# Toy robot that drives itself, with lights and sound

**Who it is for**
- Children from 4, and parents who want a robot that plays without a handset, a phone or a charger.

**What it does**
- It rolls about by itself on hard indoor floors. When something blocks it, it finds another way within 30 seconds, without help.
- Its eyes flash and it plays stored sounds.
- Both arms turn all round by hand and stay where they are put. Less than 1 N at the hand moves them.

**Character**
- A glossy white humanoid with black details, a helmet and a clear blue visor.
- The forearms are clear blue: a cannon on the right, a claw on the left.

**Targets**
- Fits a carton 280 mm high, 220 mm wide and 120 mm deep inside.
- Weighs less than 450 g with cells.
- Rolls at 0.08 to 0.15 m/s.
- Rated 4.5 V and 2.3 W, from cells that any shop sells. One set lasts at least 4 hours of play.
- Stays upright when it runs into a wall, in any pose of the arms.
- Still runs after a child leans on its head with 50 N, picks it up by an arm, or drops it 0.75 m on a hard floor.
- Meets IEC 62115. The cells are reached only with a tool, and no loose fastener is left in the parent's hand.

**Business**
- 100,000 a year.
- Factory cost aim: 6 euros without cells.
- We are an injection moulder of toys. Our moulds have two plates and open in one direction, without slides. Assembly is by hand, with screwdrivers and simple jigs.

---

**What the wall, the child and the carton ask for**

I draw the figure 249 mm high and 193 mm wide over the forearms, inside the carton's 280 and 220. With cells I estimate 345 g, or 3.4 N. Rolling on a hard floor should take about 3% of that, 0.11 N. The hard cases come from outside: a wall that stops the toy, a 50 N push on the head, a lift by one arm and a fall.

Stepping legs would need driven joints and a way to balance. I make both legs one form with a groove between them, and hide wheels under the feet.

**Finding a way out without sensors**

Two motors with bumper switches would steer well. They also add a motor, switches and a reversing circuit, and at 6 euros I want one motor and no sensors.

So the drive wheels sit in a turret that can swing round a vertical spindle. The spindle carries a crown gear of 24 teeth, which drives a pinion of 18 on the axle. While the toy can roll, the wheels turn. When it is blocked, the pinion walks round the crown and swings the turret until the wheels find a free direction. One wheel is fixed to the axle and the other runs loose, so they can turn at different speeds as the turret swings.

**The force at which it gives way**

The turret must not swing while the toy merely rolls. A push of 1 N at the fixed wheel gives 11 N mm at the axle, 14.7 N mm at the crown, and another 13 N mm from the wheel's 13 mm offset: 28 N mm in all.

A torsion spring holds a lug on the turret. It is wound to 18 N mm and meets the lug 23.3 mm from its coil, so it presses with 0.77 N. At a 6.6 mm lever that is 5 N mm, or 0.18 N at the wheel, against 0.11 N for rolling. The lug slips off after about 75 degrees, at 0.21 N at most. A second lug opposite lets the toy back away.

**From 5,000 rpm to a toy's pace**

A 130-size motor is cheap and fits the legs. A 2 ohm winding would draw 2.25 A when held and make 10 W of heat. I specify 17 ohm: 4.5 V / 17 = 0.27 A, or 1.2 W, which leaves part of the 2.3 W for sound and eyes.

Three stages of 10 to 40 teeth give 64:1, and the crown brings the axle to 48:1. At 4,700 rpm the 22 mm wheels turn at 98 rpm, or 0.11 m/s. Two stages would need wheels of 80 teeth, 40 mm across. Three equal stages keep them near 20 mm and use the same compound gear twice, which saves a mould.

At 65% efficiency the spindle gets 20 mN m rated and 75 at stall. Slipping the catch takes 0.21 N x 11 mm x 24/18 = 3 mN m. At stall the last module 0.5 mesh carries 75 / 10 = 7.5 N. On a face of 2.3 mm, with a form factor of about 0.3, that bends the teeth with 7.5 / (2.3 x 0.5 x 0.3) = 22 MPa, and acetal yields at about 65.

**Four wheels that must all touch**

The drive wheels stand 14 mm ahead of the body's parting, and two idlers 25 mm behind it, 74 mm apart. Four rigid wheels would leave one in the air on an uneven floor. The turret therefore bears on a small greased hub and rocks by nearly 2 degrees, on the play of its own bore and of the spindle's bearings. Four studs under the gear case, 0.8 mm clear, catch it if a hard push tilts it further. A flange over the sole's collar keeps the turret in when the toy is lifted.

**A body that closes round its arms**

A left and right split would run through the chest and visor, and leave each shoulder hole closed, so that a flanged arm could not be laid in. I split front from back. The shoulder axis then lies in the parting, so the arms and neck are laid in and trapped, and all six body screws enter from behind.

The shells are white ABS with 1.5 mm walls, for gloss and toughness in a fall. They are drafted 0.6 to 2 degrees or more and gated on edges, as two plates allow. The visor and forearms are the clear grade of ABS. Polystyrene is clear too, but more likely to crack in a fall.

**Arms that stay where they are put**

Plastic rubbing on plastic would depend on a tenth of a millimetre and relax with time. A ratchet gives only fixed poses. I put a greased O-ring, 11 x 2, in a neck on each arm's stub, and the body squeezes it by 0.25 mm. About 25 N x 0.3 x 6 mm gives 45 N mm. An arm of about 25 g with its centre 50 mm out needs 12. Raising a level arm takes (45 + 12) / 86 mm = 0.66 N at the hand.

**Cells, sound and leads**

AAA cells hold about 1 Ah, which at 0.25 A is only just 4 hours. AA cells hold about 2 Ah. Three of them lie in the back, behind a door with two tabs and one screw. The screw is waisted and a washer keeps it in the door. It turns in a brass insert fitted from inside, so tightening cannot pull the insert out.

One board in the waist runs the sound, eyes and motor. A 27 mm speaker sits behind 19 holes in the upper back. The loudest sound switches its 8 ohm on for half of the time, which alone would draw 4.5 / 8 / 2 = 0.28 A and put 1.3 W into a speaker made for 0.5 W. So the board needs a resistor of 5.6 ohm and 0.5 W in series with it, which the model still lacks: 4.5 / 13.6 / 2 = 0.17 A, and 0.44 W in the speaker. Leads run down to the motor and up through the hollow neck to the eyes. Each kind of circuit has its own plug family, so only the two eyes' plugs can be swapped.

**What the moulds and presses ask**

Gears and gear case are acetal, for low friction. Wheels are PP, with TPE tyres on the turret's pair for grip. The catch needs 0.21 N from a wheel that carries about 0.65 N. When the claw meets a wall 110 mm up, the push takes load off the front, and (50 - 23) / (2 x 39) = 0.35 N is left on that wheel, so the tyre needs a friction coefficient of 0.6. Snap hooks are formed through windows, and the idler pins lie under bridges, so neither needs a slide. Contacts are stamped from brass strip. The axle and spindle are steel wire, knurled where parts are pressed on.

**Closing it up, and opening it again**

The drive is built as a unit, screwed to the sole, and can be run on the bench. The sole then slides into the rear body like a drawer. The head is laid in, the leads are plugged, the arms follow, and the front closes everything. For repair, six screws open the body.

**Check against the brief**

- Finding a way within 30 s: missed with an arm level or higher, otherwise to be tested. Tight corners are a weak spot, and so are raised arms, which take load off the driven wheel, so that it may slip before the turret swings. A level arm leaves it (50 - 36) / (2 x 39) = 0.18 N, too little to grip with 0.21. Heels and idlers must go 17 mm further back: that rights the toy with 3.4 N x 32 mm = 109 N mm. An arm turned back, its centre going from 30 mm ahead of the shoulder to 50 mm behind, takes off 0.25 N x 80 mm = 20, which leaves (109 - 20 - 50) / (2 x 56) = 0.35 N with the other arm raised. The toy may weave when backing, and dry pivots would make both worse, so the grease matters.
- Lights and sound: provided.
- Arms: they turn all round, as the shoulders have no stop. Moving them takes 0.66 N at the hand by estimate, where 1 N is the limit; the ring's friction is to be tested.
- Carton: met, at 249 x 193 x 104 mm in 280 x 220 x 120, with the arms 36 and 40 degrees forward. With the longer feet the toy must be packed with its arms hanging, and is then 100 + 17 = 117 mm deep from toes to heels. That leaves only 3 mm, should the feet have to grow by more than 17.
- Mass: met by estimate. It is 345 g, and could reach about 390 g, still under 450.
- Speed: met by calculation, 0.11 m/s at 4.5 V, within 0.08 to 0.15. Cells run down to 1.1 V each still give 0.08.
- Supply: 4.5 V met by three cells of 1.5 V, but 2.3 W missed as modelled. Running takes 1.1 W. A blocked motor with the loudest sound draws 0.27 A, 0.28 A for the speaker and 0.05 A for eyes and chip: 0.6 A, or 2.7 W. With the speaker's resistor it would be 0.49 A, or 2.2 W, but the 0.05 A is my guess, so a measurement must settle the resistor's value. The price is a softer loudest sound.
- Play time: about 8 hours by estimate, to be tested.
- Staying upright: about 50 N mm rights the toy (3.4 N x 15 mm). With an arm level, the wall gives 0.21 N x 173 mm = 36. With an arm raised as far as it still leads the toes, contact is 239 mm up and gives 50. There is no margin there, and less if the other arm points back. The driven wheel loses its grip as the front lifts, which should prevent a fall, but such poses are to be tested. The longer wheelbase will set 109 N mm against the wall's 50, or 89 with the other arm back.
- Leaning: to be tested. With all 50 N on the turret, the axle sees 25 N x 4.9 mm / 0.785 mm³ = 156 MPa.
- Lifting by an arm: held by the muzzle, 4 N x 90 mm = 360 N mm at worst, over about 98 mm³ in the stub's hollow neck, is a low 4 MPa, as ABS yields at about 40. Jerks are to be tested.
- Fall of 0.75 m: to be tested.
- IEC 62115: the door needs a tool and keeps its screw. The full tests remain.
- Moulds: met, as nothing needs a slide.
- Cost: not costed, so the 6 euros stay open until parts, moulds and assembly are priced for 100,000 a year. One motor, no sensors and the repeated gear serve it; handed upper arms and hand-soldered leads work against it.

**Next**

The longer feet and the speaker's resistor are not in the model below yet.

1. Take the centre of gravity from the model, since the 17 mm rests on my estimate that it lies 15 mm ahead of the idlers. Then redraw the feet, and test the grip with one arm up and the other back. This holds up the model's release.
2. Add the resistor, then measure the current with the motor held and the loudest sound playing. Above 2.3 / 4.5 = 0.51 A, the resistor must be larger. Only the board waits for this.

design.py (build123d, millimetres) builds the pieces and their assembly, and ends with product, the parts list, where each made piece names the folder of its shop programs. Its other words: bodies: what moves as one, the first standing still; joins: how the copies of a body hold; joints: a tree, each at 0 in the pose drawn; holds_by: the pair that keeps a setting, or hand, or load; flexible: thin and springy; stops: copies that meet at the end of a range; couples: gears, screws, belts and cables; rolls: how it runs on the floor; springs: their two ends; cables: drawn only; order: each copy with the way it comes from, and how far; show: about six seconds of the product at work; set: formed after fitting; along: threaded on before the wire is fixed; bends: pressed aside as the other moves; yearly: how many are made in a year; spec: the ratings, loads, sizes and flows of such a product; turn: leaves its place by turning; drives: what moves each axis. Part 1 of 3:

FILE: design.py
"""T13 toy robot: a bump-and-go humanoid with flashing eyes, sound, and two arms that are posed by hand."""

import math
from bisect import bisect
from collections import namedtuple
from functools import cache
from itertools import accumulate, pairwise

from build123d import *


FRONT, REAR = -1, 1  # the halves of every shell part at y = 0; a "depth" is measured from there
WALL, THIN_WALL, RIB = 1.5, 1.5, 1.4
DRAFT, PIN_DRAFT, LEAN = 1, 0.6, 2
PLAY, RUNNING_PLAY, LEAD_IN = 0.1, 0.15, 0.6
LIP_WIDTH, LIP_HEIGHT = 0.8, 1.2
HELMET_LIP = (229.5, 241), 1.1  # heights and width, under the crown

# A form is a stack of sections: height, half width, depth in front, depth behind, groove between the legs.
Form = namedtuple("Form", "rows full lobe domed", defaults=(0, False))
FOOT = Form(((0, 52.2, 54.5, 44, 7), (10, 52, 54.5, 44, 7), (18, 51, 53.6, 43, 7), (25, 49.4, 51.3, 40.5, 7.3), (30, 47.7, 47.7, 37, 7.3),
             (34, 45.5, 42, 33, 6.5), (37, 42.5, 34.5, 28.5, 5), (39, 38, 26, 23, 4)), 2.8, 21)
LEG = Form(((30, 44, 34, 30, 3.5), (38, 43.3, 33.8, 29.5, 3.5), (46, 41, 32.7, 28.5, 3.7), (56, 38, 31.3, 27, 4), (70, 37.3, 29.5, 26, 4),
            (86, 36.3, 25.5, 24, 3), (100, 35.5, 23.7, 22, 2.5), (108, 35, 21, 19, 2), (113, 34.3, 16.5, 15, 1.5), (116, 30.5, 11, 10, 1),
            (117.5, 25, 7, 6, 0.6)), 2.8, 18)
KNEE = Form(((53, 39.5, 33, 28.6, 5), (64, 39.3, 33, 28.3, 5), (76, 39, 32.3, 27.8, 4.7), (90, 38.3, 29.3, 26.3, 4.3)), 2.8, 18)
TORSO = Form(((83, 24, 22.5, 21), (90, 27, 25.7, 23.3), (97, 28.5, 27.9, 24.8), (104, 29, 29, 25.5), (116, 29.2, 29, 26), (122, 29, 29, 26),
              (126, 29.6, 30, 26.3), (129, 31.3, 31.7, 27), (133, 34.7, 34, 28), (138, 39.2, 36.3, 29), (143, 42.4, 37.8, 29.7),
              (150, 45.2, 38.6, 30), (160, 45.8, 38.8, 30), (170, 43.8, 38, 30), (177, 41, 36.5, 29.6), (183, 37, 33.5, 28.3),
              (187, 32, 29.3, 25.7), (189.7, 24.5, 22.5, 20.5), (190.9, 17, 15, 14), (191.4, 8, 6, 6)), 2.6, domed=True)
BELT = Form(((115.3, 28, 27.8, 24.8), (117, 30.5, 30.3, 27.3), (123.3, 30.5, 30.3, 27.3), (124.8, 28, 28, 24.8)), 2.6)
HELMET = Form(((189, 16.5, 26, 16), (192.5, 17.8, 27, 17.5), (195, 19.5, 27.5, 19.5), (198, 22.8, 28, 22.5), (201.5, 25, 28.4, 24.5),
               (206, 26.7, 28.7, 26.5), (213, 27.7, 29, 28), (221, 27.7, 29, 28.5), (228, 26.8, 28.5, 27.7), (235, 24.7, 26.6, 25.5),
               (238.5, 22.5, 24.3, 23.3), (242, 19.4, 20.7, 20), (245, 14.5, 15.4, 15), (247.2, 8, 8.5, 8.2), (248, 2.5, 2.6, 2.5)), 2.15, domed=True)
# The guard's sections are stacked along the shoulder axis: x, radius upward, depth in front, depth behind.
GUARD = Form(((48, 18, 19, 19), (51, 23.3, 23.3, 23.3), (54, 27, 25.7, 25.7), (58, 29.6, 26.7, 26.7), (64, 31, 26.5, 26.5),
              (70, 29.8, 24.5, 24.5), (76, 26.3, 20, 20), (82, 19.5, 13, 13)), 2.1)

# Outlines are seen from the front, as (x, z) corners; a list between two corners is a curve through those points.
# Most give the half at x > 0, from the bottom up.
SKIRT_Z = 3
TOE_CAP = [(56, -2), (56, 18), (49.5, 13), [(44.5, 19.5), (35, 26.3), (21, 29.7), (9, 27.8)], (0, 23.2)]
KNEE_PLATE = [(0, 63.5), [(8, 60), (18, 58.3), (30, 60)], (43, 64.5), (43, 79), [(30, 83.5), (18.5, 86.5), (8, 83.5)], (0, 78)]
KNEE_PANEL, KNEE_CAP = [(0, 65), [(8, 61.7), (18, 60), (30, 61.8)], (44, 66.6), (44, 77), [(29, 80.3), (19, 81.5), (8, 79.8)], (0, 75.4)], 0.6
BRIEFS = [(0, 85.5), [(10.5, 96), (20, 107)], (31, 116.3), (55, 118), (55, 200)]
THIGH_BEAD, THIGH_RELIEF = [(0, 84), (9, 91.3), [(15, 99.8), (20.5, 104.6)], (30.5, 112.3), (27, 114.5), (0, 100)], 1
BRIEFS_PANEL = [(0, 88.5), (12.8, 102.5), (13, 119.5)]
CHEST_PLATE = [(7.8, 125.8), (11.6, 133.5), (11.3, 138.2), [(28, 143.5)], (41.5, 155), [(40, 168)], (33.5, 181), [(23, 177.5)], (11.5, 173.5),
               [(14.3, 166), (14, 157.5), (10.5, 152)], (6, 149), (6, 141.3)]
CHEST_RELIEF = 1.2
CHEST_DIMPLES = [(32.6, 173.6, 1.9, 2.9), (27.5, 171.8, 1.8, 2.3), (22, 170, 1.5, 1.6)]  # x, z, half width, half height
DIMPLE_STOCK = [(18.5, 166.3), (35.7, 168.8), (35.7, 183), (18.5, 177)]  # the plate is cored out, except behind its dimples
COLLAR = [[(0, 183.7), (9, 184.6), (16.5, 187.7)], (21.5, 194)]
DISC_Z, DISC_D, DISC_SEAT, DISC_RIM, DISC_CROWN = 162.3, 19, 35, 38.8, 41
DISC_FLANGE_D, BEZEL_D, BEZEL_DEPTH = 22.4, 23.4, 39.5
GRILLE = [(147.8, 2.6), (145.5, 3.4), (143.2, 3)]  # z, half length
GRILLE_SLOT, GRILLE_SAG = 1.1, 0.6
GATE_MARKS = [(138, 37.5), (80.8, 23.4), (12.5, 48.1)]  # z, depth; only dimples, as a two-plate mould is gated at its rim
GATE_MARK_D, GATE_MARK_DEPTH = 3.2, 0.7
TRIANGLE = [[(0, 102.3), (2.3, 103.3)], (4, 105), [(7.4, 109.2)], (9.8, 114), [(10.4, 116.5), (9.5, 119)], (7.5, 120), [(0, 120.7)]]
TRIANGLE_FACET = [(0, 106.5), (6.3, 117.3)]
TRIANGLE_SEAT, TRIANGLE_FACE = 28, 31.5
TRIANGLE_PEGS = [(-4, 115.5), (4, 115.5)]
PAD_X, PAD_Z, PAD_SEAT = 20.4, 40.2, 27.5
PAD = [[(0, -5.3)], (10, -6.2), [(11.4, -5.7)], (12, -4.3), [(12.3, 0)], (11.9, 4.5), [(11.3, 5.7)], (10, 6.1), [(0, 5.2)]]
PAD_SPOOL, PAD_AXIS = [(9.3, 12.6), (11.3, 11.6), (11.8, 9.8), (11, 0)], (28.8, -4.5)  # (radius, x) corners; depth and z of its axis
PAD_PEGS = [(-6, 0), (6, 0)]
PEG_D, PEG_HEAD_D, PEG_HEAD = 2.4, 3.8, 0.9
HIP_BLOCK_Z, HIP_BLOCK_X, HIP_BLOCK_DEPTH, HIP_RIBS = (91.5, 112.5), (40.7, 40), 8, 4
# Discs on the sides: centre (x, z), tilt, and the profile as (radius, height) corners.
KNEE_DISC = (39, 73), 3, [(7.6, -1.2), (7.2, 1.8), (5.6, 2.1), (5.2, 2.9), (0, 3.3)]
ANKLE_DISC = (47.2, 37), 15, [(13.6, -7.5), (13, 1.8), (12, 2.8), (9, 3.1), (8.4, 4.1), (0, 4.7)]
EAR = (27.5, 212.3), 0, [(7.8, -3), (7.5, 1.6), (9, 1.9), (9, 3.6), (8.4, 4.2), (6.6, 4.4), (6.2, 5.2), (0, 5.8)]

# Shoulders
SHOULDER_Z, SEAM_X, SEAM_GAP = 173, 50.1, 0.2
DRUM_R, DRUM_X = 19.4, 48
STUB_D, STUB_FLANGE_D, STUB_FLANGE, STUB_LENGTH = 12, 16, 2, 3.8
# A greased O-ring 11 x 2 sits in a neck of the stub. The body halves squeeze it radially with 25 N in all, and it holds about 45 mN m
RING_BORE, RING_CORD, RING_SQUEEZE, RING_NECK_D, RING_GROOVE = 11, 2, 0.25, 11.2, 2.4
RING_X = SEAM_X + SEAM_GAP - RING_GROOVE / 2

# Helmet
CHIN_Z = 192.4
NECK_HALF, NECK_DEPTH, NECK_FLANGE, NECK_SEAT_Z = 11, 9, 3, 188.3
WINDOW = [(7.2, 200.5), (8.3, 197.6), [(14.3, 198.8), (18.7, 203), (20.8, 211), (20.4, 218.5), (18, 223.2), (13, 225.2)], (5.7, 226), (4.4, 222.8)]
WINDOW_FRAME = [(9, 194.8), [(15.8, 196.6), (21, 201.5), (23.7, 211), (23.2, 219.5), (20.2, 225), (13.5, 227.6)], (5, 228.4)]
CROWN = [[(0, 237.3), (9, 236.4), (17, 233.3)], (22.3, 229.3), (24.6, 231.8), (32, 231.8), (32, 254)]
CROWN_RELIEF = 1
TEMPLE = [(-3, 222.3), (16, 232), (-3, 232)]  # depth, z: the crown runs down toward each ear, and ends there in a square step
BROW_GROOVE, BROW_DEPTH = [[(0, 235.3), (9, 234.4), (15.5, 231.9)], (20, 228.7), (22.5, 231), (12, 241)], 0.5
BROW_NICK = [(11.3, 230), (12.2, 230), (13.5, 234.6), (12.6, 234.9)]
BADGE = [(3.7, 222), (4.9, 227.5), (2, 234)]
CHEEK, JAW, JAW_RELIEF = [(22.6, 217.5), (30, 217.5), (30, 204), (22.6, 203)], [(12.5, 195.5), (18.8, 196), (20.9, 201), (16, 200)], 0.6
CHIN_BLOCK = [(7, 191), (6.6, 201.5)]
CHIN_STEP = [(11.5, 191), (11.5, 195.8)]
CHIN_DEPTH, CHIN_GROOVES = 30.6, (193.7, 195.2, 196.7)
EYE_X, EYE_Z = 12, 212.3
VISOR_SEAT, VISOR_WALL = 14, 1.4
FACE_PROPS, FACE_PROP_D = [(-12.5, 200.3), (12.5, 200.3)], 3.3  # they take a push on the visor

# The arms are drawn hanging, with the shoulder axis as their x axis.
RIGHT_ARM_SWING, LEFT_ARM_SWING = 36, 40
HUB_PROFILE = [(48, 18.2), (52, 20.3), (58, 21.6), (66, 21), (78, 16)]  # x, radius
HUB_OUTLINE = [(46, -26), (56.2, -26), (67.5, 3), (64, 10), (46, 26)]
ELBOW_CUFF = (69.3, -3.6), -20, [(14, -5), (11.4, 0), (0, 0.2)]
GUARD_OUTLINE = [(46, 36), (46, -9), (50.3, -11), [(51.6, -14.3), (54.6, -15.4), (57.6, -14.3)], (59, -12.4), (77.8, 21), (78.6, 36)]
GUARD_PANEL = [(52.8, -8), (58.4, -9), (71.5, 15.5), (53.2, 15.5)]  # it is sunk at the boss, and runs out upward
GUARD_BOSS, GUARD_BOSS_D, GUARD_BOSS_DEPTH = (54.6, -11), 7.2, 24.8
GUARD_CAP = (65.3, 28.3), -3, [(10.2, -2), (9.6, 1), (8, 2.9), (4.5, 4.3), (0, 4.7)]
GUARD_MARK = (58.6, 7)
FOREARM_X, FOREARM_TOP = 77, -19
ELBOW_D, ELBOW_Z, ELBOW_R, ELBOW_ANGLE, ELBOW_LENGTH = 16.4, -15, 11, 45, 14
ELBOW_END, ELBOW_SEAT_Z, ELBOW_PLAY = -40, -38, 0.04  # the tube lies in the forearm's collar and in a rib at its end
# Forearm profiles, as (radius, z).
BARREL = [(0, FOREARM_TOP + 0.3), (11.3, FOREARM_TOP), (13.4, -20.8), (14.6, -24), (14.2, -24.5), (14.9, -25), [(16, -33), (16.2, -42), (15.8, -50)], (14.8, -54.5)]
CANNON = [(13.8, -55.2), [(13.8, -60)], (13.2, -66.3), (11.9, -67), [(11.7, -72)], (10.8, -77.3), (0, -78.3)]
CUFF = [(13.8, -55.5), [(15, -56.8), (15.2, -58.6)], (14, -60.6), (0, -61.3)]
BARREL_BORE = [(0, -20.5), (10.8, -20.9), (12.5, -23), [(14.3, -32), (14.6, -42), (14.2, -49.5)], (12.2, -54.3)]
CANNON_BORE = [(11.8, -64.9), (10.3, -65.8), (9.4, -75.9), (0, -76.7)]
CUFF_BORE = [(12.2, -58.9), (0, -59.7)]
MUZZLE_D, MUZZLE_PITCH_R, MUZZLE_END = 8.4, 5, -85.5
FOREARM_DISC = (16, -37), 0, [(8.2, -2.4), (7.7, 2.3), (6.8, 3.2), (0, 3.7)]
COLLAR_KEY = [(1.2, -25.6), (1.2, -20.6)]
SEAM_PEGS, SEAM_PEG = [(s * 12.3, z) for s in (-1, 1) for z in (-27.5, -51)], (1.6, 2)  # places; diameter and length
FOREARM_GROOVE = [(4.3, -26), (4.3, -35), (-7.7, -39.7), (-7.7, -52), (-6.8, -52), (-6.8, -40.3), (5.2, -35.6), (5.2, -26)]
CLAW = [(-9.7, -59.5), [(-12.5, -66.5), (-13, -72), (-12.1, -76)], (-10.6, -79), [(-8.8, -80)], (-6.8, -79.8), (-7.9, -72.8), [(-7.3, -69.4)], (-4.3, -67.2), (-0.6, -69.3),
        (2.8, -74), [(1.4, -77.3), (-2.3, -80.3)], (-6.3, -81.8), [(-7, -84.6)], (-4.2, -86.8), [(0.8, -85.6), (6, -81.8)], (9.8, -76), [(10.7, -71)], (9.4, -66), (7.4, -59.5)]
CLAW_ROOM = [(-8, -58), (-11.1, -67.8), (-11.4, -72), (-10.4, -76.6), (-8.8, -76.9), (-9.4, -72.6), (-8.7, -68.4), (-4.4, -65.3), (0.5, -68.1), (4.5, -73.8), (3.2, -78), (-1.5, -81.7), (-5, -83.2),
             (-3.7, -85), (0.1, -84.3), (4.8, -80.7), (8.3, -75.4), (9.2, -71), (7.9, -66.4), (5.4, -58)]
CLAW_DEPTH, CLAW_SLOPE = 8, 6
KNUCKLES, KNUCKLE_D = [(-7, -63.8), (6.2, -69.8)], 6.2
CLAW_JOINTS = [((-14, -72.3), (-7, -72.8)), ((2, -75.6), (10, -78)), ((-1.4, -79), (2.4, -86))]

# Tapping screws as (diameter, length); posts as (x, z, depth of the joint ahead of the parting, depth of the pilot hole's floor).
BODY_SCREW, HELMET_SCREW, CASE_SCREW = (2.6, 8), (2.6, 10), (2.6, 16)
SMALL_SCREW, ELBOW_SCREW, FOREARM_SCREW, SWITCH_SCREW = (2.3, 8), (2.3, 10), (2.3, 6), (2, 5)
SCREW_SEAT, BODY_WELL_D = 1.4, 7  # plastic under a screw's head; the deep wells take a driver's sleeve
FACE_PLATE, FACE_SUNK, FACE_INSET, LED_SEAT, LED_D = 1.6, 3.5, 1.7, 16.5, 5
BODY_POSTS = [(s * x, *rest) for x, *rest in ((31, 160, 17, 31.5), (28, 54, 14.5, 27.5), (41.5, 22, 24, 40)) for s in (-1, 1)]
HELMET_POSTS = [(s * 12, 231, VISOR_SEAT + VISOR_WALL, 23) for s in (-1, 1)]
ARM_POSTS = [(63, 18, 7, 18), (58.5, 0, 12, 23)]
CANNON_POSTS, CLAW_POSTS = [(0, -70.5, 1, 9.6)], [(2.2, -63, 0.5, 6.2)]
ELBOW_POSTS, ELBOW_STACK = [(0, -30, SCREW_SEAT, 13.7)], 2 * SCREW_SEAT  # a forearm's upper screw passes through the elbow tube and clamps it

# The back, with its bay for three AA cells (IEC LR6)
PACK_HALF, PACK_Z, PACK_FACE, PACK_CORNER, PACK_ROOM = 26, (63, 151.8), 31, 4, 27
CELL_D, CELL_LENGTH, CELL_PITCH = 14.3, 50.3, 15.8
BAY_HALF, BAY_Z, BAY_FLOOR = 23.3, (82, 139), 14.6
CELL_Y = BAY_FLOOR + CELL_D / 2 + 0.05
DOOR_HALF, DOOR_Z, DOOR_CORNER, DOOR_SCREW_Z, DOOR_PLAY = 24.3, (80.3, 149.4), 2.5, 144.6, 0.2
DOOR_TAB, DOOR_TAB_REACH, DOOR_SCREW_Y, DOOR_BOSS_D, DOOR_WELL_D = 6, 2.5, 28.8, 8, 5.6
# The door's M2.5 screw is waisted (DIN 7964). Driven once through the tangs of its washer, it stays with the door, as IEC 62115 asks.
DOOR_SCREW, DOOR_SCREW_HEAD, DOOR_THREAD, DOOR_WAIST_D = (2.5, 8), (5, 2.1), 3, 1.8
WASHER_D, WASHER_BORE, WASHER, WASHER_Y = 5.5, 1.95, 0.3, DOOR_SCREW_Y - SCREW_SEAT - 0.45
INSERT_D, INSERT_LENGTH, INSERT_Y = 3.5, 4, DOOR_SCREW_Y - DOOR_SCREW[1] + DOOR_THREAD
INSERT_HEAD_D, INSERT_HEAD = 5, 0.5  # the insert is heat-set from inside, so that the door's screw draws its head against the boss
NAIL_NOTCH_X, NAIL_NOTCH, NAIL_NOTCH_DEPTH = (8, 16), 1.5, 2.5
CONTACT, CONTACT_HALF, CONTACT_Y, CONTACT_TAB, CONTACT_CORNER, PIP_D, PIP = 0.4, 7, (-7.1, 5.8), (3, 5), 0.4, 2.4, 0.6
TAB_FOLD = BAY_FLOOR - THIN_WALL - PLAY + CONTACT - CELL_Y  # where a contact's tab begins to bend behind the bay's floor
SPRING_D, SPRING_WIRE, SPRING_FREE = 4.8, 0.5, 8
SPRING_LENGTH = BAY_Z[1] - BAY_Z[0] - 2 * CONTACT - PIP - CELL_LENGTH
SPEAKER_D, SPEAKER_Z, SPEAKER_Y, SOUND_HOLE, SOUND_PITCH = 27, 167, 23.5, 1.8, 4
SWITCH_Z, SWITCH_Y, SWITCH_HOLES, SWITCH_FLANGE, SWITCH_KNOB, SWITCH_THROW = 71, 24.4, 15, 0.4, 3, 3  # panel slide switch
BOARD_SIZE, BOARD_Z, BOARD_Y, BOARD_HOLES = (44, 32, 1.6), 111, 6.5, 36
# Each circuit has its own family of keyed two-pin connector, so that no plug fits a wrong socket.
# size: of the socket; off: its middle from the row of pins; mated: height with the plug
Connector = namedtuple("Connector", "family pitch size off mated")
XH, PH = Connector("JST XH", 2.5, (7.4, 5.75, 7), -0.5, 9.8), Connector("JST PH", 2, (5.9, 4.5, 6), -0.55, 8)
ZH, PICO = Connector("JST ZH", 1.5, (4.5, 3.5, 4.5), -0.45, 5.6), Connector("Molex PicoBlade", 1.25, (4.25, 3.2, 4.2), 0.45, 5.2)
SOCKETS = {"supply": (XH, (-13.5, -11.5)), "motor": (PH, (11, -11)), "speaker": (ZH, (-0.5, 11)),
           "right eye": (PICO, (-12.25, 11)), "left eye": (PICO, (11.75, 11))}  # where pin 1 stands on the board
SOCKET_WALL, SOCKET_FLOOR, PLUG_GRIP, WIRE_D = 0.5, 1.5, 0.04, 1  # a plug's friction lock is drawn as a tight fit

# Sole and bump-and-go drive
SOLE_Z, SOLE, SOLE_PLAY, LEDGE, LEDGE_NOSE, RAIL_START = 5.1, 1.6, 0.3, 5.5, 1.5, 9
TURRET_Y, AXLE_Z, WHEEL_D, WHEEL_X, WHEEL_WIDTH, RIM_D, HUB_D = -14, 11, 22, 13, 5, 17.2, 5
SHAFT_D, PRESS_D, AXLE_LENGTH, SPINDLE_LENGTH = 2, 1.92, 38, 27
RUNNING_D, WHEEL_HUB = SHAFT_D + RUNNING_PLAY, (2.8, 3.4)  # a hub's reach inboard and outboard
TURRET_D, TURRET_TOP, TURRET_FLANGE_D, TURRET_OPENING, TURRET_SCREW_Y, CHEEK_X = 43.4, 24.2, 48, 45, 15, 16.6
COVER_Z, COLLAR_Z, THRUST_Z, THRUST_D = 2.8, 10, 26.5, 4.4
BUFFER_R, BUFFER_D, BUFFER_GAP = 20, 3, 0.8  # studs under the gear case, which the turret meets only when a child leans on the toy
TYRE_STRETCH, TYRE_KEY = 0.04, (0.5, 1.4)  # height and width of the rib round a rim
GATE_FLAT = 0.4  # in that rib: the gate mark lies in the tyre's groove, since both ends of the hub bear
IDLER_X, IDLER_Y, IDLER_D, IDLER_WIDTH, IDLER_PIN = 37, 25, 16, 5.5, 16  # an idler's end play leaves room for the gate mark on its hub
BRIDGE_X, BRIDGE_TOP, WEB_TOP = (3.4, 5.8), 10.6, 26  # a bridge over the pin on each side of an idler, and a web of the body over each bridge
MODULE, PINION_TEETH, WHEEL_TEETH, SHIFT, BACKLASH = 0.5, 10, 40, 0.35, 0.14
CROWN_MODULE, CROWN_TEETH, AXLE_TEETH = 0.6, 24, 18
CROWN_TOOTH = [(6.9, 0.5, 1.1, 0.45), (7.5, 0.42, 1.36, 0.5), (8.3, 0.45, 1.7, 0.2)]  # radius, width at tip and root, tip beyond the pitch plane
CROWN_PITCH_Z = AXLE_Z + CROWN_MODULE * AXLE_TEETH / 2
CROWN_Z, AXLE_PINION_X = CROWN_PITCH_Z + 0.8, (6.4, 9)
CROWN_HUB = (-3, THIN_WALL + 0.3)  # its ends, from the disc's underside
GEAR_CENTRES = MODULE * (PINION_TEETH + WHEEL_TEETH) / 2 - 0.06  # the play of the bores opens it again
RATIO = (WHEEL_TEETH / PINION_TEETH) ** 3  # motor to spindle
SPINDLE_AT = (0, TURRET_Y)
SECOND_AT = (SPINDLE_AT[0] - 0.8 * GEAR_CENTRES, SPINDLE_AT[1] + 0.6 * GEAR_CENTRES)
FIRST_AT = (SECOND_AT[0] + 0.6 * GEAR_CENTRES, SECOND_AT[1] + 0.8 * GEAR_CENTRES)
MOTOR_AT = (FIRST_AT[0] + GEAR_CENTRES, FIRST_AT[1])
CASE_Z, CASE_TOP, CASE_ROOM, CASE_EAR_X, CASE_EAR = 27, 40.4, 11.2, 30, 14
SLEEVE_D, SLEEVE_END, LID_LIP = 5.8, 18.5, (1.1, 1.5)  # width and depth of the lip that locates the lid
# The catch: a torsion spring on the left sleeve, wound up by 85 degrees to 18 N mm between its leg and its tail, which both rest on one stop.
CATCH_WIRE, CATCH_R, CATCH_TURNS, CATCH_PITCH, CATCH_WIND = 0.7, 3.5, 8.75, 0.75, 85
CATCH_LEG, CATCH_TAIL, CATCH_STOP_D = 25.7, 7.5, 3
CATCH_DROP, CATCH_STOP = CATCH_TURNS * CATCH_PITCH, CATCH_R + (CATCH_WIRE + CATCH_STOP_D) / 2
CATCH_AT = Location((CASE_EAR_X, TURRET_Y, 25.5), (0, 0, 5))
CATCH_SEAT_Z, CATCH_SEAT_D = 26, 8  # a shoulder on the sleeve, which keeps the leg at the level of the turret's lugs
LUG_REACH, LUG_D, LUG_HEIGHT, LUG_RAMP = 23.3, 2.4, 2, 4.5  # the turret's lugs meet the leg so far from the coil
LID_SCREWS = [(-17.3, 6.8), (17, -12)]
PINION_FACE, WHEEL_FACE = 3.2, 2
OUTPUT_Z, SECOND_Z, FIRST_Z, MOTOR_PINION_Z = 28.6, 29.1, 31.7, (34.3, 38.8)
GEAR_PIN_D, GEAR_PIN_LENGTH, GEAR_PIN_Z, GEAR_PIN_PRESS_D, PIN_BOSS_D = 1.5, 14, 26, 1.49, 3.7
MOTOR_D, MOTOR_FLATS, MOTOR_LENGTH, MOTOR_BOSS_D, MOTOR_SHAFT = 20.1, 15.1, 25, 6.15, 9.4  # size 130 (FA-130)
MOTOR_Z, MOTOR_PRESS_D, HOOK_HEIGHT = CASE_TOP + THIN_WALL, 1.95, MOTOR_LENGTH + 0.3


# ---------------------------------------------------------------- sculpted forms

def between(a, b, t):
    return tuple(u + (v - u) * t for u, v in zip(a, b))


def spaced(points, count):
    """count points at even steps along a chain of points."""
    run = [0, *accumulate(math.dist(a, b) for a, b in pairwise(points))]
    spots = [(min(bisect(run, s := run[-1] * k / (count - 1)), len(run) - 1), s) for k in range(count)]
    return [between(points[i - 1], points[i], (s - run[i - 1]) / (run[i] - run[i - 1])) for i, s in spots]


@cache
def fine_rows(form, side, grow=0):
    """Close rows (z, half width, depth, groove) on curves that never overshoot the given ones, grown outward."""
    if grow:
        rows, sign = fine_rows(form, side), math.copysign(1, grow)
        heights = [r[0] + grow * form.domed * (r[0] - rows[0][0]) / (rows[-1][0] - rows[0][0]) for r in rows]
        near = lambda z: [(r, math.sqrt(max(grow ** 2 - (r[0] - z) ** 2, 0))) for r in rows if abs(r[0] - z) < abs(grow) + 1e-9]
        return [(z, *(sign * max(sign * r[i] + reach for r, reach in near(z)) for i in (1, 2)), row[3]) for z, row in zip(heights, rows)]
    rows = [(r[0], r[1], r[2 if side == FRONT else 3], r[4] if form.lobe else 0) for r in form.rows]
    steps = [math.dist(a[:2], b[:2]) for a, b in pairwise(rows)]
    rates = [[(v - u) / h for u, v in zip(a, b)] for (a, b), h in zip(pairwise(rows), steps)]
    slopes = [rates[0], *([2 * p * q / (p + q) if p * q > 0 else 0 for p, q in zip(a, b)] for a, b in pairwise(rates)), rates[-1]]
    return [tuple((1 + 2 * t) * (1 - t) ** 2 * a + t * (1 - t) ** 2 * h * p + t * t * (3 - 2 * t) * b + t * t * (t - 1) * h * q
                  for a, b, p, q in zip(rows[k], rows[k + 1], slopes[k], slopes[k + 1]))
            for k, h in enumerate(steps) for t in (j / int(5 * h) for j in range(int(5 * h)))] + rows[-1:]


def row_at(form, side, z, grow=0):
    rows = fine_rows(form, side, grow)
    i = min(max(bisect([r[0] for r in rows], z), 1), len(rows) - 1)
    return between(rows[i - 1], rows[i], min(max((z - rows[i - 1][0]) / (rows[i][0] - rows[i - 1][0]), 0), 1))


def quarter(form, row):
    """(x, depth) points of one section, from the parting round to the middle; it leans in for draft."""
    _, half, depth, groove = row
    lean, power = math.tan(math.radians(LEAN)), 2 / form.full
    turns = [(math.cos(k * math.pi / 200) ** power * (k < 100), math.sin(k * math.pi / 200) ** power) for k in range(101)]
    outer = [(form.lobe + (half - form.lobe - lean * depth * s) * c, depth * s) for c, s in turns]
    return outer + [(form.lobe * (1 - k / 20), depth - groove * (k / 20) ** 2.3) for k in range(1, 21) if form.lobe]


def depth_at(form, side, x, z, grow=0):
    """How far the form's surface lies from the parting."""
    points = quarter(form, row_at(form, side, z, grow))
    return next((between(a, b, (a[0] - abs(x)) / (a[0] - b[0]))[1] for a, b in pairwise(points) if b[0] <= abs(x) < a[0]), 0)


def section(form, side, row, past):
    points = spaced([(row[1] + past * math.tan(math.radians(LEAN)), -past), *quarter(form, row)], 11 if form.lobe else 9)
    right, left = ([Vector(s * x, side * depth, row[0]) for x, depth in points] for s in (1, -1))
    curves = [right, left[::-1]] if form.lobe else [right + left[-2::-1]]
    return Wire([*(Edge.make_spline(c, parameters=list(range(len(c)))) for c in curves), Edge.make_line(left[0], right[0])])


@cache
def lofted(form, side, grow=0, past=2):
    """One half of a form, grown outward; it runs a little past the parting."""
    rows = fine_rows(form, side, grow)
    count = min(max(round((rows[-1][0] - rows[0][0]) / 2.5), 12), 30)
    return Solid.make_loft([section(form, side, row, past) for row in spaced(rows, count)])


# ---------------------------------------------------------------- outlines, and what is drawn from them

def both(half):
    """The whole outline from its half at x > 0."""
    flip = lambda p: [flip(q) for q in p[::-1]] if isinstance(p, list) else (-p[0], p[1])
    right, left = list(half), [flip(p) for p in half[::-1] if isinstance(p, list) or p[0]]
    if isinstance(half[-1], list):
        right[-1] = right[-1] + left.pop(0)[1:]
    if isinstance(half[0], list):
        left[-1] = left[-1] + right.pop(0)[1:]
    return right + left


def rectangle(x0, x1, z0, z1):
    return [(x0, z0), (x1, z0), (x1, z1), (x0, z1)]


def rounded(half, z0, z1, r):
    """An upright outline with round corners."""
    k = r * (1 - math.sqrt(0.5))
    return both([(half - r, z0), [(half - k, z0 + k)], (half, z0 + r), (half, z1 - r), [(half - k, z1 - k)], (half - r, z1)])


def shifted(outline, x, z):
    return [shifted(p, x, z) if isinstance(p, list) else (p[0] + x, p[1] + z) for p in outline]


def curve(points):
    """A line through two points, an arc through three, or a spline through more."""
    return Edge.make_line(*points) if len(points) == 2 else Edge.make_three_point_arc(*points) if len(points) == 3 else Edge.make_spline(points)


def runs(outline):
    """The outline's edges, each a list of points."""
    out = []
    for p in [*outline, outline[0]]:
        if out:
            out[-1] += p if isinstance(p, list) else [p]
        if not isinstance(p, list):
            out.append([p])
    return out[:-1]


def drawn(outline, plane=Plane.XZ):
    """The face inside an outline."""
    edges = [[plane.from_local_coords(p) for p in run] for run in runs(outline)]
    return Face(Wire([curve(e) for e in edges]))


def rims(outline, step=None):
    """For each edge, points along it, with the way in which each moves as the outline grows by 1."""
    chains = runs(outline)
    turn = math.copysign(1, sum(a[0] * b[1] - a[1] * b[0] for c in chains for a, b in pairwise(c)))
    edges = [curve(c) for c in chains]
    normal = lambda e, t: (e % t).cross(Vector(0, 0, turn))
    mitre = lambda a, b: (normal(a, 1) + normal(b, 0)) / (1 + normal(a, 1).dot(normal(b, 0)))
    out = []
    for k, (edge, chain) in enumerate(zip(edges, chains)):
        count = max(math.ceil(edge.length / (step or 4)), 4 * (len(chain) > 2), len(chain) - 1) if step or len(chain) > 2 else 1
        first, last = mitre(edges[k - 1], edge).dot(edge % 0), mitre(edge, edges[(k + 1) % len(edges)]).dot(edge % 1)
        out.append([(edge @ t, normal(edge, t) + (edge % t) * (first * (1 - t) + last * t)) for t in (j / count for j in range(count + 1))])
    return out


def ring(rim, place):
    edges = [[place(p, way) for p, way in edge] for edge in rim]
    return Wire([Edge.make_spline(e, parameters=list(range(len(e)))) if len(e) > 2 else curve(e) for e in edges])


def prism(outline, side, near, far, draft=DRAFT, grow=0, true_at=0):
    """An outline drawn from depth near to depth far. It narrows outward by the draft, and has its own size at depth true_at."""
    def place(p, way, depth):
        q = p + way * (grow + (true_at - depth) * math.tan(math.radians(draft)))
        return Vector(q.X, side * depth, q.Y)
    rim = rims(outline)
    return Solid.make_loft([ring(rim, lambda p, way: place(p, way, depth)) for depth in (near, far)], ruled=True)


def relief(form, side, outline, high, bevel=0.7):
    """A plate that stands high above the form's surface, with bevelled edges."""
    def place(p, way, grow, depth=None):
        q = p + way * bevel * (high - grow)
        return Vector(q.X, side * (depth_at(form, side, q.X, q.Y, grow) if depth is None else depth), q.Y)
    rim, under, over = rims(outline, 3), -0.7, high + 0.7
    rings = [ring(rim, lambda p, way: place(p, way, *level)) for level in ((under, -1), (under,), (over,), (over, 60))]
    return Solid.make_loft(rings, ruled=True) & lofted(form, side, high, 2.3)


def post(x, z, y0, y1, d, draft=PIN_DRAFT):
    """A round post or pin along y: d across at y0, and widening by the draft toward y1."""
    plane, length = Plane((x, y0, z), (1, 0, 0), (0, y1 - y0, 0)), abs(y1 - y0)
    return Solid.make_cone(d / 2, d / 2 + length * math.tan(math.radians(draft)), length, plane) if draft else Solid.make_cylinder(d / 2, length, plane)


def turned(profile, side, origin=(0, 0, 0), way=(0, 0, 1)):
    """A (radius, height) profile turned about an axis in the parting; its seam lies in the other half."""
    plane = Plane(origin, (0, -side, 0), Vector(0, -side, 0).cross(Vector(way)))
    return Solid.revolve(drawn(profile, plane), 360, Axis(origin, way))


def side_disc(disc, side, hand=1, wall=0):
    """A disc that stands out sideways, or with a wall, the room inside it."""
    (x, z), tilt, profile = disc
    (radius, root), top = profile[0], profile[-1][1]
    if wall:
        profile = [(radius - wall, root - 3), (min(r for r, _ in profile[:2]) - wall - 0.2, top - wall - 1.2), (0, top - wall)]
    way = (hand * math.cos(math.radians(tilt)), 0, math.sin(math.radians(tilt)))
    return turned([(0, profile[0][1]), *profile], side, (hand * x, 0, z), way)


def beyond(side):
    """All that lies across the parting from the half on that side."""
    return Solid.make_box(400, 100, 500, Plane((-200, -100 * (side == REAR), -150)))


def lips(form, side, heights, width=LIP_WIDTH):
    """The seam's lip between two heights: the front half's tongue, or the rear half's rebate."""
    z0, z1 = heights[0] - PLAY * (side == REAR), heights[1] + PLAY * (side == REAR)
    line = [(row_at(form, FRONT, z, width - WALL)[1] + PLAY * (side == REAR), z) for z in (z0 + (z1 - z0) * k / 6 for k in range(7))]
    inner = [(x - 2 * WALL, z) for x, z in line[::-1]]
    strip = prism([line[0], line[1:-1], line[-1], inner[0], inner[1:-1], inner[-1]], REAR, -3, LIP_HEIGHT + 2 * PLAY * (side == REAR), 3)
    return [strip, strip.mirror(Plane.YZ)]


# ---------------------------------------------------------------- screwed shell halves

def pilot_d(screw):
    return round(0.8 * screw[0], 1)


def pilot(x, z, mouth, floor, screw):
    """A tapping screw's pilot hole along y, on a drafted pin, with a countersink."""
    out, d = math.copysign(1, mouth - floor), pilot_d(screw) + 0.1
    return post(x, z, mouth + out / 2, floor, d, -PIN_DRAFT) + post(x, z, mouth - 0.4 * out, mouth + 0.1 * out, d - 0.2, 45)


def boss_d(screw):
    return round(2.1 * screw[0], 1)


def well_d(screw):
    return BODY_WELL_D if screw == BODY_SCREW else round(1.9 * screw[0] + 0.6, 1)


def shell_posts(posts, screw, side, stack=0):
    """The front half's bosses with their pilot holes, or the rear half's screw wells, which reach across the parting.
    A well ends in a cup that locates its boss, unless a stack of pieces is clamped between the two."""
    if side == FRONT:
        return [post(x, z, -depth, -70, boss_d(screw)) - pilot(x, z, -depth, -floor, screw) for x, z, depth, floor in posts]
    if stack:
        return [post(x, z, stack - depth, 70, well_d(screw) + 2.4) for x, z, depth, _ in posts]
    return [post(x, z, -depth - 1, 70, well_d(screw) + 2.4) - post(x, z, -depth, -depth - 2, boss_d(screw) + RUNNING_PLAY, 3) for x, z, depth, _ in posts]


def post_stock(posts, screw, side):
    """Stock on the rear skin for the wells that cross the parting."""
    return [post(x, z, 0.7, -depth - 3, well_d(screw) + 3.4, 0) for x, z, depth, _ in posts if side == REAR]


def screw_wells(posts, screw, side, stack=0):
    seats = [(x, z, stack - depth + SCREW_SEAT) for x, z, depth, _ in posts if side == REAR]
    return [post(x, z, y, 70, well_d(screw)) + post(x, z, y - SCREW_SEAT - 0.5, y + 1, screw[0] + 0.2, 0) for x, z, y in seats]


def shell(skin, hollow, openings):
    """A moulded half shell: its skin, less what the core forms from the parting, less what the cavity forms from outside."""
    with BuildPart() as half:
        add(skin, clean=False)
        add(hollow, mode=Mode.SUBTRACT, clean=False)
        if openings:
            add(openings, mode=Mode.SUBTRACT, clean=False)
    return half.part


# ---------------------------------------------------------------- body

def drum(side, hand, wall=0):
    """The shoulder drum: a ball, cut off at the seam."""
    face = SEAM_X - (STUB_LENGTH - RUNNING_PLAY if wall else 0)
    ball = Solid.make_sphere(DRUM_R - wall, Plane((hand * DRUM_X, 0, SHOULDER_Z), (0, -side, 0), (hand, 0, 0)))
    return ball & prism(rectangle(-face, face, SHOULDER_Z - 30, SHOULDER_Z + 30), side, -1.9 - wall, 30, PIN_DRAFT)


def hip_block(side, hand, wall=0):
    (z0, z1), (x0, x1) = HIP_BLOCK_Z, HIP_BLOCK_X
    if wall:
        edge = [(x0 - wall - 0.6, z0 + wall), (x1 - wall - 0.6, z1 - wall)]
    else:
        valleys = [between((x0 - 0.9, z0), (x1 - 0.9, z1), k / HIP_RIBS) for k in range(HIP_RIBS + 1)]
        edge = [valleys[0], *(p for a, b in pairwise(valleys) for p in ([(a[0] + 0.8, (a[1] + b[1]) / 2)], b))]
    block = prism([(28, edge[0][1]), *edge, (28, edge[-1][1])], side, -1.6, HIP_BLOCK_DEPTH - wall, 2)
    return block if hand > 0 else block.mirror(Plane.YZ)


def belt(side, wall=0):
    middle = (BELT.rows[0][0] + BELT.rows[-1][0]) / 2
    rows = [(z + math.copysign(wall / 2, middle - z), half - wall, (front if side == FRONT else rear) - wall, 0) for z, half, front, rear in BELT.rows]
    return Solid.make_loft([section(BELT, side, row, 2.6 + wall) for row in rows], ruled=True)


@cache
def body_skin(side):
    with BuildPart() as feet:
        add(lofted(FOOT, side))
        add(lofted(FOOT, side, 0.7, 2.3) & prism(both(TOE_CAP), side, -3, 60, 2, true_at=45), clean=False)
        add(prism(rectangle(-60, 60, SKIRT_Z, 60), side, -4, 60, PIN_DRAFT), mode=Mode.INTERSECT, clean=False)
    with BuildPart() as knees:
        add(lofted(KNEE, side, 0, 2.5) & prism(both(KNEE_PLATE), side, -3, 40, 3, true_at=30))
        add(lofted(KNEE, side, KNEE_CAP, 2.7) & prism(both(KNEE_PANEL), side, -3.2, 41, 3, true_at=30), clean=False)
    with BuildPart() as torso:
        add(lofted(TORSO, side, 0, 2.1) & prism(both(BRIEFS), side, -3, 45, 3, true_at=25))
        add(lofted(TORSO, side, 0.7, 2.3) & prism(both(COLLAR), side, -3, 45, 3, true_at=25), clean=False)
        if side == FRONT:
            add(relief(TORSO, side, both(BRIEFS_PANEL), 0.8), clean=False)
            dimples = [prism([(s * x, z - h), [(s * x + w * 0.7, z - h * 0.7), (s * x + w, z), (s * x + w * 0.7, z + h * 0.7)], (s * x, z + h),
                              [(s * x - w * 0.7, z + h * 0.7), (s * x - w, z), (s * x - w * 0.7, z - h * 0.7)]], side, 18, 45, -2, true_at=33)
                       for x, z, w, h in CHEST_DIMPLES for s in (-1, 1)]
            add(relief(TORSO, side, both(CHEST_PLATE), CHEST_RELIEF) - dimples, clean=False)
            add(post(0, DISC_Z, -BEZEL_DEPTH, -DISC_SEAT, BEZEL_D - 1, 15), clean=False)
        add(belt(side), clean=False)
        add([drum(side, hand) for hand in (-1, 1)], clean=False)
    with BuildPart() as skin:
        add(lofted(LEG, side, 0, 2.2))
        if side == FRONT:
            add(relief(LEG, side, both(THIGH_BEAD), THIGH_RELIEF), clean=False)
        for part in (feet, knees, torso):
            add(part.part, clean=False)
        add([side_disc(disc, side, hand) for disc in (KNEE_DISC, ANKLE_DISC) for hand in (-1, 1)], clean=False)
        add([hip_block(side, hand) for hand in (-1, 1)], clean=False)
        if side == REAR:
            add(prism(rounded(PACK_HALF, *PACK_Z, PACK_CORNER), side, 5, PACK_FACE, DRAFT, true_at=PACK_FACE), clean=False)
            add(post_stock(BODY_POSTS, BODY_SCREW, side), clean=False)
    return skin.part


def trim_seats():
    """Outline, depth of seat and pegs of the belt triangle and the two foot pads."""
    return [(both(TRIANGLE), TRIANGLE_SEAT, TRIANGLE_PEGS),
            *((shifted(both(PAD), x, PAD_Z), PAD_SEAT, shifted(PAD_PEGS, x, PAD_Z)) for x in (-PAD_X, PAD_X))]


def shoulder_socket(side, hand):
    """The bore for an arm's stub, and the recess for its friction ring, which flares at the parting so that it cannot pinch the ring."""
    bore, recess, floor = STUB_D / 2 + PLAY, RING_NECK_D / 2 + RING_CORD - RING_SQUEEZE, RING_X - RING_GROOVE / 2
    profile = [(0, 43), (bore, 43), (bore, floor - 0.05), (recess, floor), (recess, SEAM_X + 0.5), (0, SEAM_X + 1.5)]
    mouth = rectangle(hand * (floor + 0.3), hand * (SEAM_X + 2), SHOULDER_Z - recess, SHOULDER_Z + recess)
    return turned(profile, side, (0, 0, SHOULDER_Z), (hand, 0, 0)) + prism(mouth, side, -0.5, 2.2, 30, LEAD_IN)


def ledge(outline, side, start, true_at):
    """A ledge or web on the wall, from depth start outward, with a tapered nose that leads the sole in."""
    root = start + LEDGE_NOSE
    slimmer = (true_at - root) * math.tan(math.radians(PIN_DRAFT))
    return prism(outline, side, root, 60, -PIN_DRAFT, true_at=true_at) + prism(outline, side, start, root, -15, -slimmer, root)


def sole_ledges(side):
    """The sole slides into the rear half like a drawer, between rails that also shut the idlers' pins in; webs from the heels stand on its bridges.
    The front half takes it between ledges at the toes."""
    top = SOLE_Z + SOLE + PLAY
    under, over, rail = (SKIRT_Z - 1, SOLE_Z - 2 * PLAY), (top, top + RIB), (top, top + RIB + 0.4)
    x, ends, sides = (FOOT.lobe, (under, over), (rail,)) if side == FRONT else (11, (under,), (under, rail))
    wall, rail_x = depth_at(FOOT, side, x, SOLE_Z, -WALL), IDLER_X + IDLER_PIN / 2 + 0.3
    ledges = [ledge(rectangle(x - 6, x + 6, *level), side, wall - LEDGE, wall) for level in ends]
    ledges += [ledge(rectangle(rail_x, 56, *level), side, RAIL_START, IDLER_Y) for level in sides]
    webs = [IDLER_X + s * sum(BRIDGE_X) / 2 for s in (-1, 1) if side == REAR]
    ledges += [ledge(rectangle(x - RIB / 2, x + RIB / 2, BRIDGE_TOP + PLAY, WEB_TOP), side, IDLER_Y - 4.5, IDLER_Y) for x in webs]
    return ledges + [part.mirror(Plane.YZ) for part in ledges]

@cache
def body_hollow(side):
    with BuildPart() as room:
        add(lofted(LEG, side, -WALL, 3))
        add(lofted(FOOT, side, -WALL, 3.2), clean=False)
        add(lofted(KNEE, side, -WALL, 3.4) & prism(both(KNEE_PLATE), side, -4, 40, 3, -WALL, 30), clean=False)
        add(lofted(TORSO, side, -WALL, 3.6) & prism(both(BRIEFS), side, -4, 45, 3, -WALL, 25), clean=False)
        add(lofted(KNEE, side, KNEE_CAP - WALL, 3.7) & prism(both(KNEE_PANEL), side, -4.2, 41, 3, -WALL, 30), clean=False)
        add(belt(side, WALL), clean=False)
        add(prism(rectangle(-40, 40, NECK_SEAT_Z, 200), side, -5, 45, -PIN_DRAFT), mode=Mode.SUBTRACT, clean=False)
        add([part for hand in (-1, 1) for part in (drum(side, hand, WALL), hip_block(side, hand, WALL), side_disc(KNEE_DISC, side, hand, WALL),
                                                   side_disc(ANKLE_DISC, side, hand, WALL))], clean=False)
        add([neck(side, PLAY), shoulder_socket(side, -1), shoulder_socket(side, 1)], clean=False)
        seams = [lip for form, heights in ((FOOT, (6, 21)), (LEG, (49, 60)), (TORSO, (128, 151))) for lip in lips(form, side, heights)]
        if side == FRONT:
            stock = [prism([(s * x, z) for x, z in DIMPLE_STOCK], side, 7, 46, -DRAFT, true_at=30) for s in (-1, 1)]
            add(lofted(TORSO, side, CHEST_RELIEF - WALL, 3.8) & (prism(both(CHEST_PLATE), side, 8, 45, DRAFT, -WALL - 0.2, 30) - stock), clean=False)
            add([post(0, z, GATE_MARK_DEPTH + WALL - depth, -60, GATE_MARK_D + 2, DRAFT) for z, depth in GATE_MARKS], mode=Mode.SUBTRACT, clean=False)
            add(beyond(side) - seams, clean=False)
            add(post(0, DISC_Z, -DISC_SEAT, -45, DISC_FLANGE_D + 1, 3), mode=Mode.SUBTRACT, clean=False)
            add(post(0, DISC_Z, -BEZEL_DEPTH - 1, 1 - DISC_SEAT, DISC_D + 2 * PLAY), clean=False)
            add([prism(outline, side, seat - THIN_WALL, 50, -DRAFT, THIN_WALL, seat) for outline, seat, _ in trim_seats()], mode=Mode.SUBTRACT, clean=False)
        else:
            pack = rounded(PACK_HALF, *PACK_Z, PACK_CORNER)
            add(prism(pack, side, 4, PACK_ROOM, DRAFT, -WALL, PACK_FACE), clean=False)
            add(seams, clean=False)
            add(beyond(side), clean=False)
            add(prism(rectangle(-PACK_HALF + WALL, PACK_HALF - WALL, DOOR_Z[0] - 2, PACK_Z[1] + 0.8), side, PACK_ROOM - 0.3, 33, -DRAFT), mode=Mode.SUBTRACT, clean=False)
            add(prism(rectangle(3.5 - PACK_HALF, PACK_HALF - 3.5, PACK_Z[0] + 3, DOOR_Z[0] - 4), side, 20, PACK_FACE - WALL, DRAFT, true_at=PACK_FACE), clean=False)
            add(prism(rectangle(-BAY_HALF, BAY_HALF, *BAY_Z), side, BAY_FLOOR - THIN_WALL, 33, -PIN_DRAFT, THIN_WALL, BAY_FLOOR), mode=Mode.SUBTRACT, clean=False)
            end = INSERT_Y - INSERT_LENGTH
            add(post(0, DOOR_SCREW_Z, end, 33, 2 * INSERT_D) + post(0, DOOR_SCREW_Z, DOOR_SCREW_Y - 2 * SCREW_SEAT, 33, DOOR_BOSS_D + 2.8)
                + prism(rectangle(-2, 2, BAY_Z[1] + 1, DOOR_SCREW_Z - 2), side, end + 0.3, 33, -PIN_DRAFT, true_at=end), mode=Mode.SUBTRACT, clean=False)
            add([prism(rectangle(x - DOOR_TAB / 2, x + DOOR_TAB / 2, DOOR_Z[0] - DOOR_TAB_REACH - 0.2, DOOR_Z[0] - 0.3), side, 24, PACK_FACE - THIN_WALL + RUNNING_PLAY, DRAFT, 0.3, PACK_FACE)
                 for x in (-CELL_PITCH / 2, CELL_PITCH / 2)], clean=False)
            add([post(x, BOARD_Z, BOARD_Y, BAY_FLOOR, boss_d(SMALL_SCREW)) - pilot(x, BOARD_Z, BOARD_Y, BOARD_Y + 7, SMALL_SCREW)
                 for x in (-BOARD_HOLES / 2, BOARD_HOLES / 2)], mode=Mode.SUBTRACT, clean=False)
            add([post(x, SWITCH_Z, SWITCH_Y, 33, boss_d(SWITCH_SCREW)) - pilot(x, SWITCH_Z, SWITCH_Y, SWITCH_Y + 5.2, SWITCH_SCREW)
                 for x in (-SWITCH_HOLES / 2, SWITCH_HOLES / 2)], mode=Mode.SUBTRACT, clean=False)
            seat = post(0, SPEAKER_Z, SPEAKER_Y - 2.5, 40, SPEAKER_D + 2.8) - post(0, SPEAKER_Z, SPEAKER_Y, 0, SPEAKER_D + 0.2, 2)
            add(seat - post(0, SPEAKER_Z, 41, 0, SPEAKER_D - 2.8), mode=Mode.SUBTRACT, clean=False)
        add(shell_posts(BODY_POSTS, BODY_SCREW, side) + sole_ledges(side), mode=Mode.SUBTRACT, clean=False)
    return room.part


def battery_bay():
    """The room for door, cells and contacts, with the ribs that part the troughs and keep the contacts."""
    (z0, z1), slit, ledge = BAY_Z, CONTACT + 2 * PLAY, PACK_FACE - THIN_WALL
    with BuildPart() as bay:
        add(prism(rectangle(-BAY_HALF, BAY_HALF, z0, z1), REAR, BAY_FLOOR, PACK_FACE, -PIN_DRAFT, true_at=BAY_FLOOR))
        for x, ends in ((-CELL_PITCH / 2, (z0 - 1, z1 - slit - 1)), (CELL_PITCH / 2, (z0 + slit + 1, z1 + 1))):
            add(prism(rectangle(x - 0.65, x + 0.65, *ends), REAR, BAY_FLOOR - 1, CELL_Y, PIN_DRAFT, true_at=BAY_FLOOR), mode=Mode.SUBTRACT)
        for z in (z0 + slit, z1 - slit - 1.2):
            add(prism(rectangle(-BAY_HALF - 1, BAY_HALF + 1, z, z + 1.2), REAR, BAY_FLOOR - 1, BAY_FLOOR + 2, 0), mode=Mode.SUBTRACT)
        add(prism(rounded(DOOR_HALF, *DOOR_Z, DOOR_CORNER), REAR, ledge, PACK_FACE + 1, -DRAFT, DOOR_PLAY, ledge))
        seat = DOOR_SCREW_Y - SCREW_SEAT
        add([post(0, DOOR_SCREW_Z, seat, PACK_FACE, DOOR_BOSS_D + 2 * DOOR_PLAY, 2), post(0, DOOR_SCREW_Z, WASHER_Y, seat, WASHER_D + 0.3),
             post(0, DOOR_SCREW_Z, INSERT_Y, WASHER_Y, INSERT_D + LEAD_IN), post(0, DOOR_SCREW_Z, INSERT_Y - INSERT_LENGTH - 0.6, INSERT_Y, INSERT_D, 0)])
        add(prism(rectangle(*NAIL_NOTCH_X, DOOR_Z[1] - 1, DOOR_Z[1] + NAIL_NOTCH), REAR, PACK_FACE - NAIL_NOTCH_DEPTH, PACK_FACE + 1, -DRAFT, true_at=PACK_FACE))
        for x in (-CELL_PITCH / 2, CELL_PITCH / 2):
            add(prism(rectangle(x - DOOR_TAB / 2 - 0.2, x + DOOR_TAB / 2 + 0.2, DOOR_Z[0] - 0.1, z0 + 1), REAR, ledge - 1.9, PACK_FACE, 0))
        for x, z in ((-CELL_PITCH, z0), (CELL_PITCH / 2, z0), (-CELL_PITCH / 2, z1 - slit), (CELL_PITCH, z1 - slit)):
            add(prism(rectangle(x - CONTACT_TAB[0] / 2 - PLAY, x + CONTACT_TAB[0] / 2 + PLAY, z, z + slit), REAR, BAY_FLOOR - THIN_WALL - 0.2, BAY_FLOOR + 1, 0))
    return bay.part


@cache
def body_openings(side):
    if side == FRONT:
        slots = [prism([(-w, z - GRILLE_SAG), [(0, z)], (w, z - GRILLE_SAG), (w, z - GRILLE_SAG + GRILLE_SLOT), [(0, z + GRILLE_SLOT)], (-w, z - GRILLE_SAG + GRILLE_SLOT)],
                       side, 35, 42, -PIN_DRAFT, true_at=37) for z, w in GRILLE]
        marks = [post(0, z, GATE_MARK_DEPTH - depth, -depth - 2.5, GATE_MARK_D, 12) for z, depth in GATE_MARKS]
        pockets = [prism(outline, side, seat, 50, -DRAFT, 1.5 * PLAY, seat).fuse(*(post(x, z, THIN_WALL + 0.5 - seat, -seat - 1, PEG_D + 2 * PLAY, 0) for x, z in pegs))
                   for outline, seat, pegs in trim_seats()]
        return slots + marks + pockets
    grid = [(SOUND_PITCH * (i + j / 2), SOUND_PITCH * j * math.sqrt(0.75)) for i in range(-2, 3) for j in range(-2, 3) if abs(i + j) < 3]
    knob = SWITCH_KNOB / 2 + 0.4
    return [battery_bay(), *(post(x, SPEAKER_Z + z, 26.5, 32, SOUND_HOLE) for x, z in grid), *screw_wells(BODY_POSTS, BODY_SCREW, side),
            prism(rectangle(-knob - SWITCH_THROW / 2, knob + SWITCH_THROW / 2, SWITCH_Z - knob, SWITCH_Z + knob), side, 28, 32, -DRAFT, true_at=28)]


def body_half(side):
    return body_skin(side), body_hollow(side), body_openings(side)


def make_front_body():
    return shell(*body_half(FRONT))


def make_rear_body():
    return shell(*body_half(REAR))


def make_battery_door():
    """Two tabs hook under the bay's rim, and the screw's head lies in a well."""
    inner = PACK_FACE - THIN_WALL
    with BuildPart() as door:
        add(prism(rounded(DOOR_HALF, *DOOR_Z, DOOR_CORNER), REAR, inner, PACK_FACE, 2, true_at=inner))
        with BuildSketch(Plane.XZ.offset(-inner)):
            with Locations((0, DOOR_Z[0] - DOOR_TAB_REACH)), GridLocations(CELL_PITCH, 0, 2, 1):
                Rectangle(DOOR_TAB, DOOR_TAB_REACH + 1.5, align=(Align.CENTER, Align.MIN))
        extrude(amount=RIB)
        add(post(0, DOOR_SCREW_Z, DOOR_SCREW_Y - SCREW_SEAT, inner, DOOR_BOSS_D, 2))
        with Locations(Plane((0, PACK_FACE, DOOR_SCREW_Z), z_dir=(0, 1, 0))):
            CounterBoreHole(DOOR_SCREW[0] / 2 + 0.2, DOOR_WELL_D / 2, PACK_FACE - DOOR_SCREW_Y)
    return door.part


def make_chest_disc():
    r, rim, crown = DISC_D / 2, DISC_RIM - DISC_SEAT, DISC_CROWN - DISC_SEAT
    with BuildPart() as disc:
        with BuildSketch(Plane.XZ):
            with BuildLine():
                Polyline((r - THIN_WALL, rim - 1.1), (r - THIN_WALL + 0.1, -1.2), (DISC_FLANGE_D / 2, -1.2), (DISC_FLANGE_D / 2, 0), (r, 0), (r - 0.1, rim))
                TangentArc((0, crown), (r - 0.1, rim), tangent=(1, 0))
                Line((0, crown), (0, crown - THIN_WALL))
                TangentArc((0, crown - THIN_WALL), (r - THIN_WALL, rim - 1.1), tangent=(1, 0))
            make_face()
        revolve(axis=Axis.Z)
    return disc.part


def pegs(places, seat, root, staked):
    """Pegs that pass through the front body's wall, where a hot punch upsets them."""
    inside = THIN_WALL - seat
    length, d = (PEG_HEAD, PEG_HEAD_D) if staked else (PEG_HEAD * (PEG_HEAD_D / PEG_D) ** 2, PEG_D)
    return [post(x, z, inside, -root, PEG_D) + post(x, z, inside, inside + length, d, 0) for x, z in places]


def make_belt_triangle(staked=True):
    rim = rims(both(TRIANGLE))
    levels = [(TRIANGLE_SEAT, 0), (TRIANGLE_FACE - 0.9, -0.1), (TRIANGLE_FACE, -1)]
    with BuildPart() as triangle:
        add(Solid.make_loft([ring(rim, lambda p, way: Vector((p + way * grow).X, -depth, (p + way * grow).Y)) for depth, grow in levels], ruled=True))
        add(prism(both(TRIANGLE_FACET), FRONT, TRIANGLE_FACE - 0.4, TRIANGLE_FACE + 0.2, -50, true_at=TRIANGLE_FACE), mode=Mode.SUBTRACT)
        add(prism(both(TRIANGLE), FRONT, TRIANGLE_SEAT - 1, TRIANGLE_FACE - 1.8, 2, -1.4, TRIANGLE_SEAT), mode=Mode.SUBTRACT)
        add(pegs(TRIANGLE_PEGS, TRIANGLE_SEAT, TRIANGLE_FACE - 1.2, staked))
    return triangle.part


def make_foot_pad(staked=True):
    def spool(wall):
        end, lip, crest, waist = [(r - wall, x) for r, x in PAD_SPOOL]
        back = lambda p: (p[0], -p[1])
        profile = [(0, end[1]), end, [lip], crest, [waist], back(crest), [back(lip)], back(end), (0, -end[1])]
        return turned(profile, FRONT, (0, -PAD_AXIS[0], PAD_AXIS[1]), (1, 0, 0))
    with BuildPart() as pad:
        add(spool(0) & prism(both(PAD), FRONT, PAD_SEAT, 43, DRAFT, true_at=PAD_SEAT))
        add(spool(THIN_WALL) & prism(rectangle(-10, 10, -3.8, 3.7), FRONT, PAD_SEAT - 1, 43, DRAFT, true_at=PAD_SEAT), mode=Mode.SUBTRACT)
        add(pegs(PAD_PEGS, PAD_SEAT, PAD_AXIS[0] + 9.2, staked))
    return pad.part


# ---------------------------------------------------------------- helmet

def neck(side, grow=0):
    """The head's oblong neck, which keys it to the body."""
    return prism(rectangle(-NECK_HALF, NECK_HALF, NECK_SEAT_Z - 1, CHIN_Z + 1.2), side, -1.7, NECK_DEPTH + grow, DRAFT, grow)
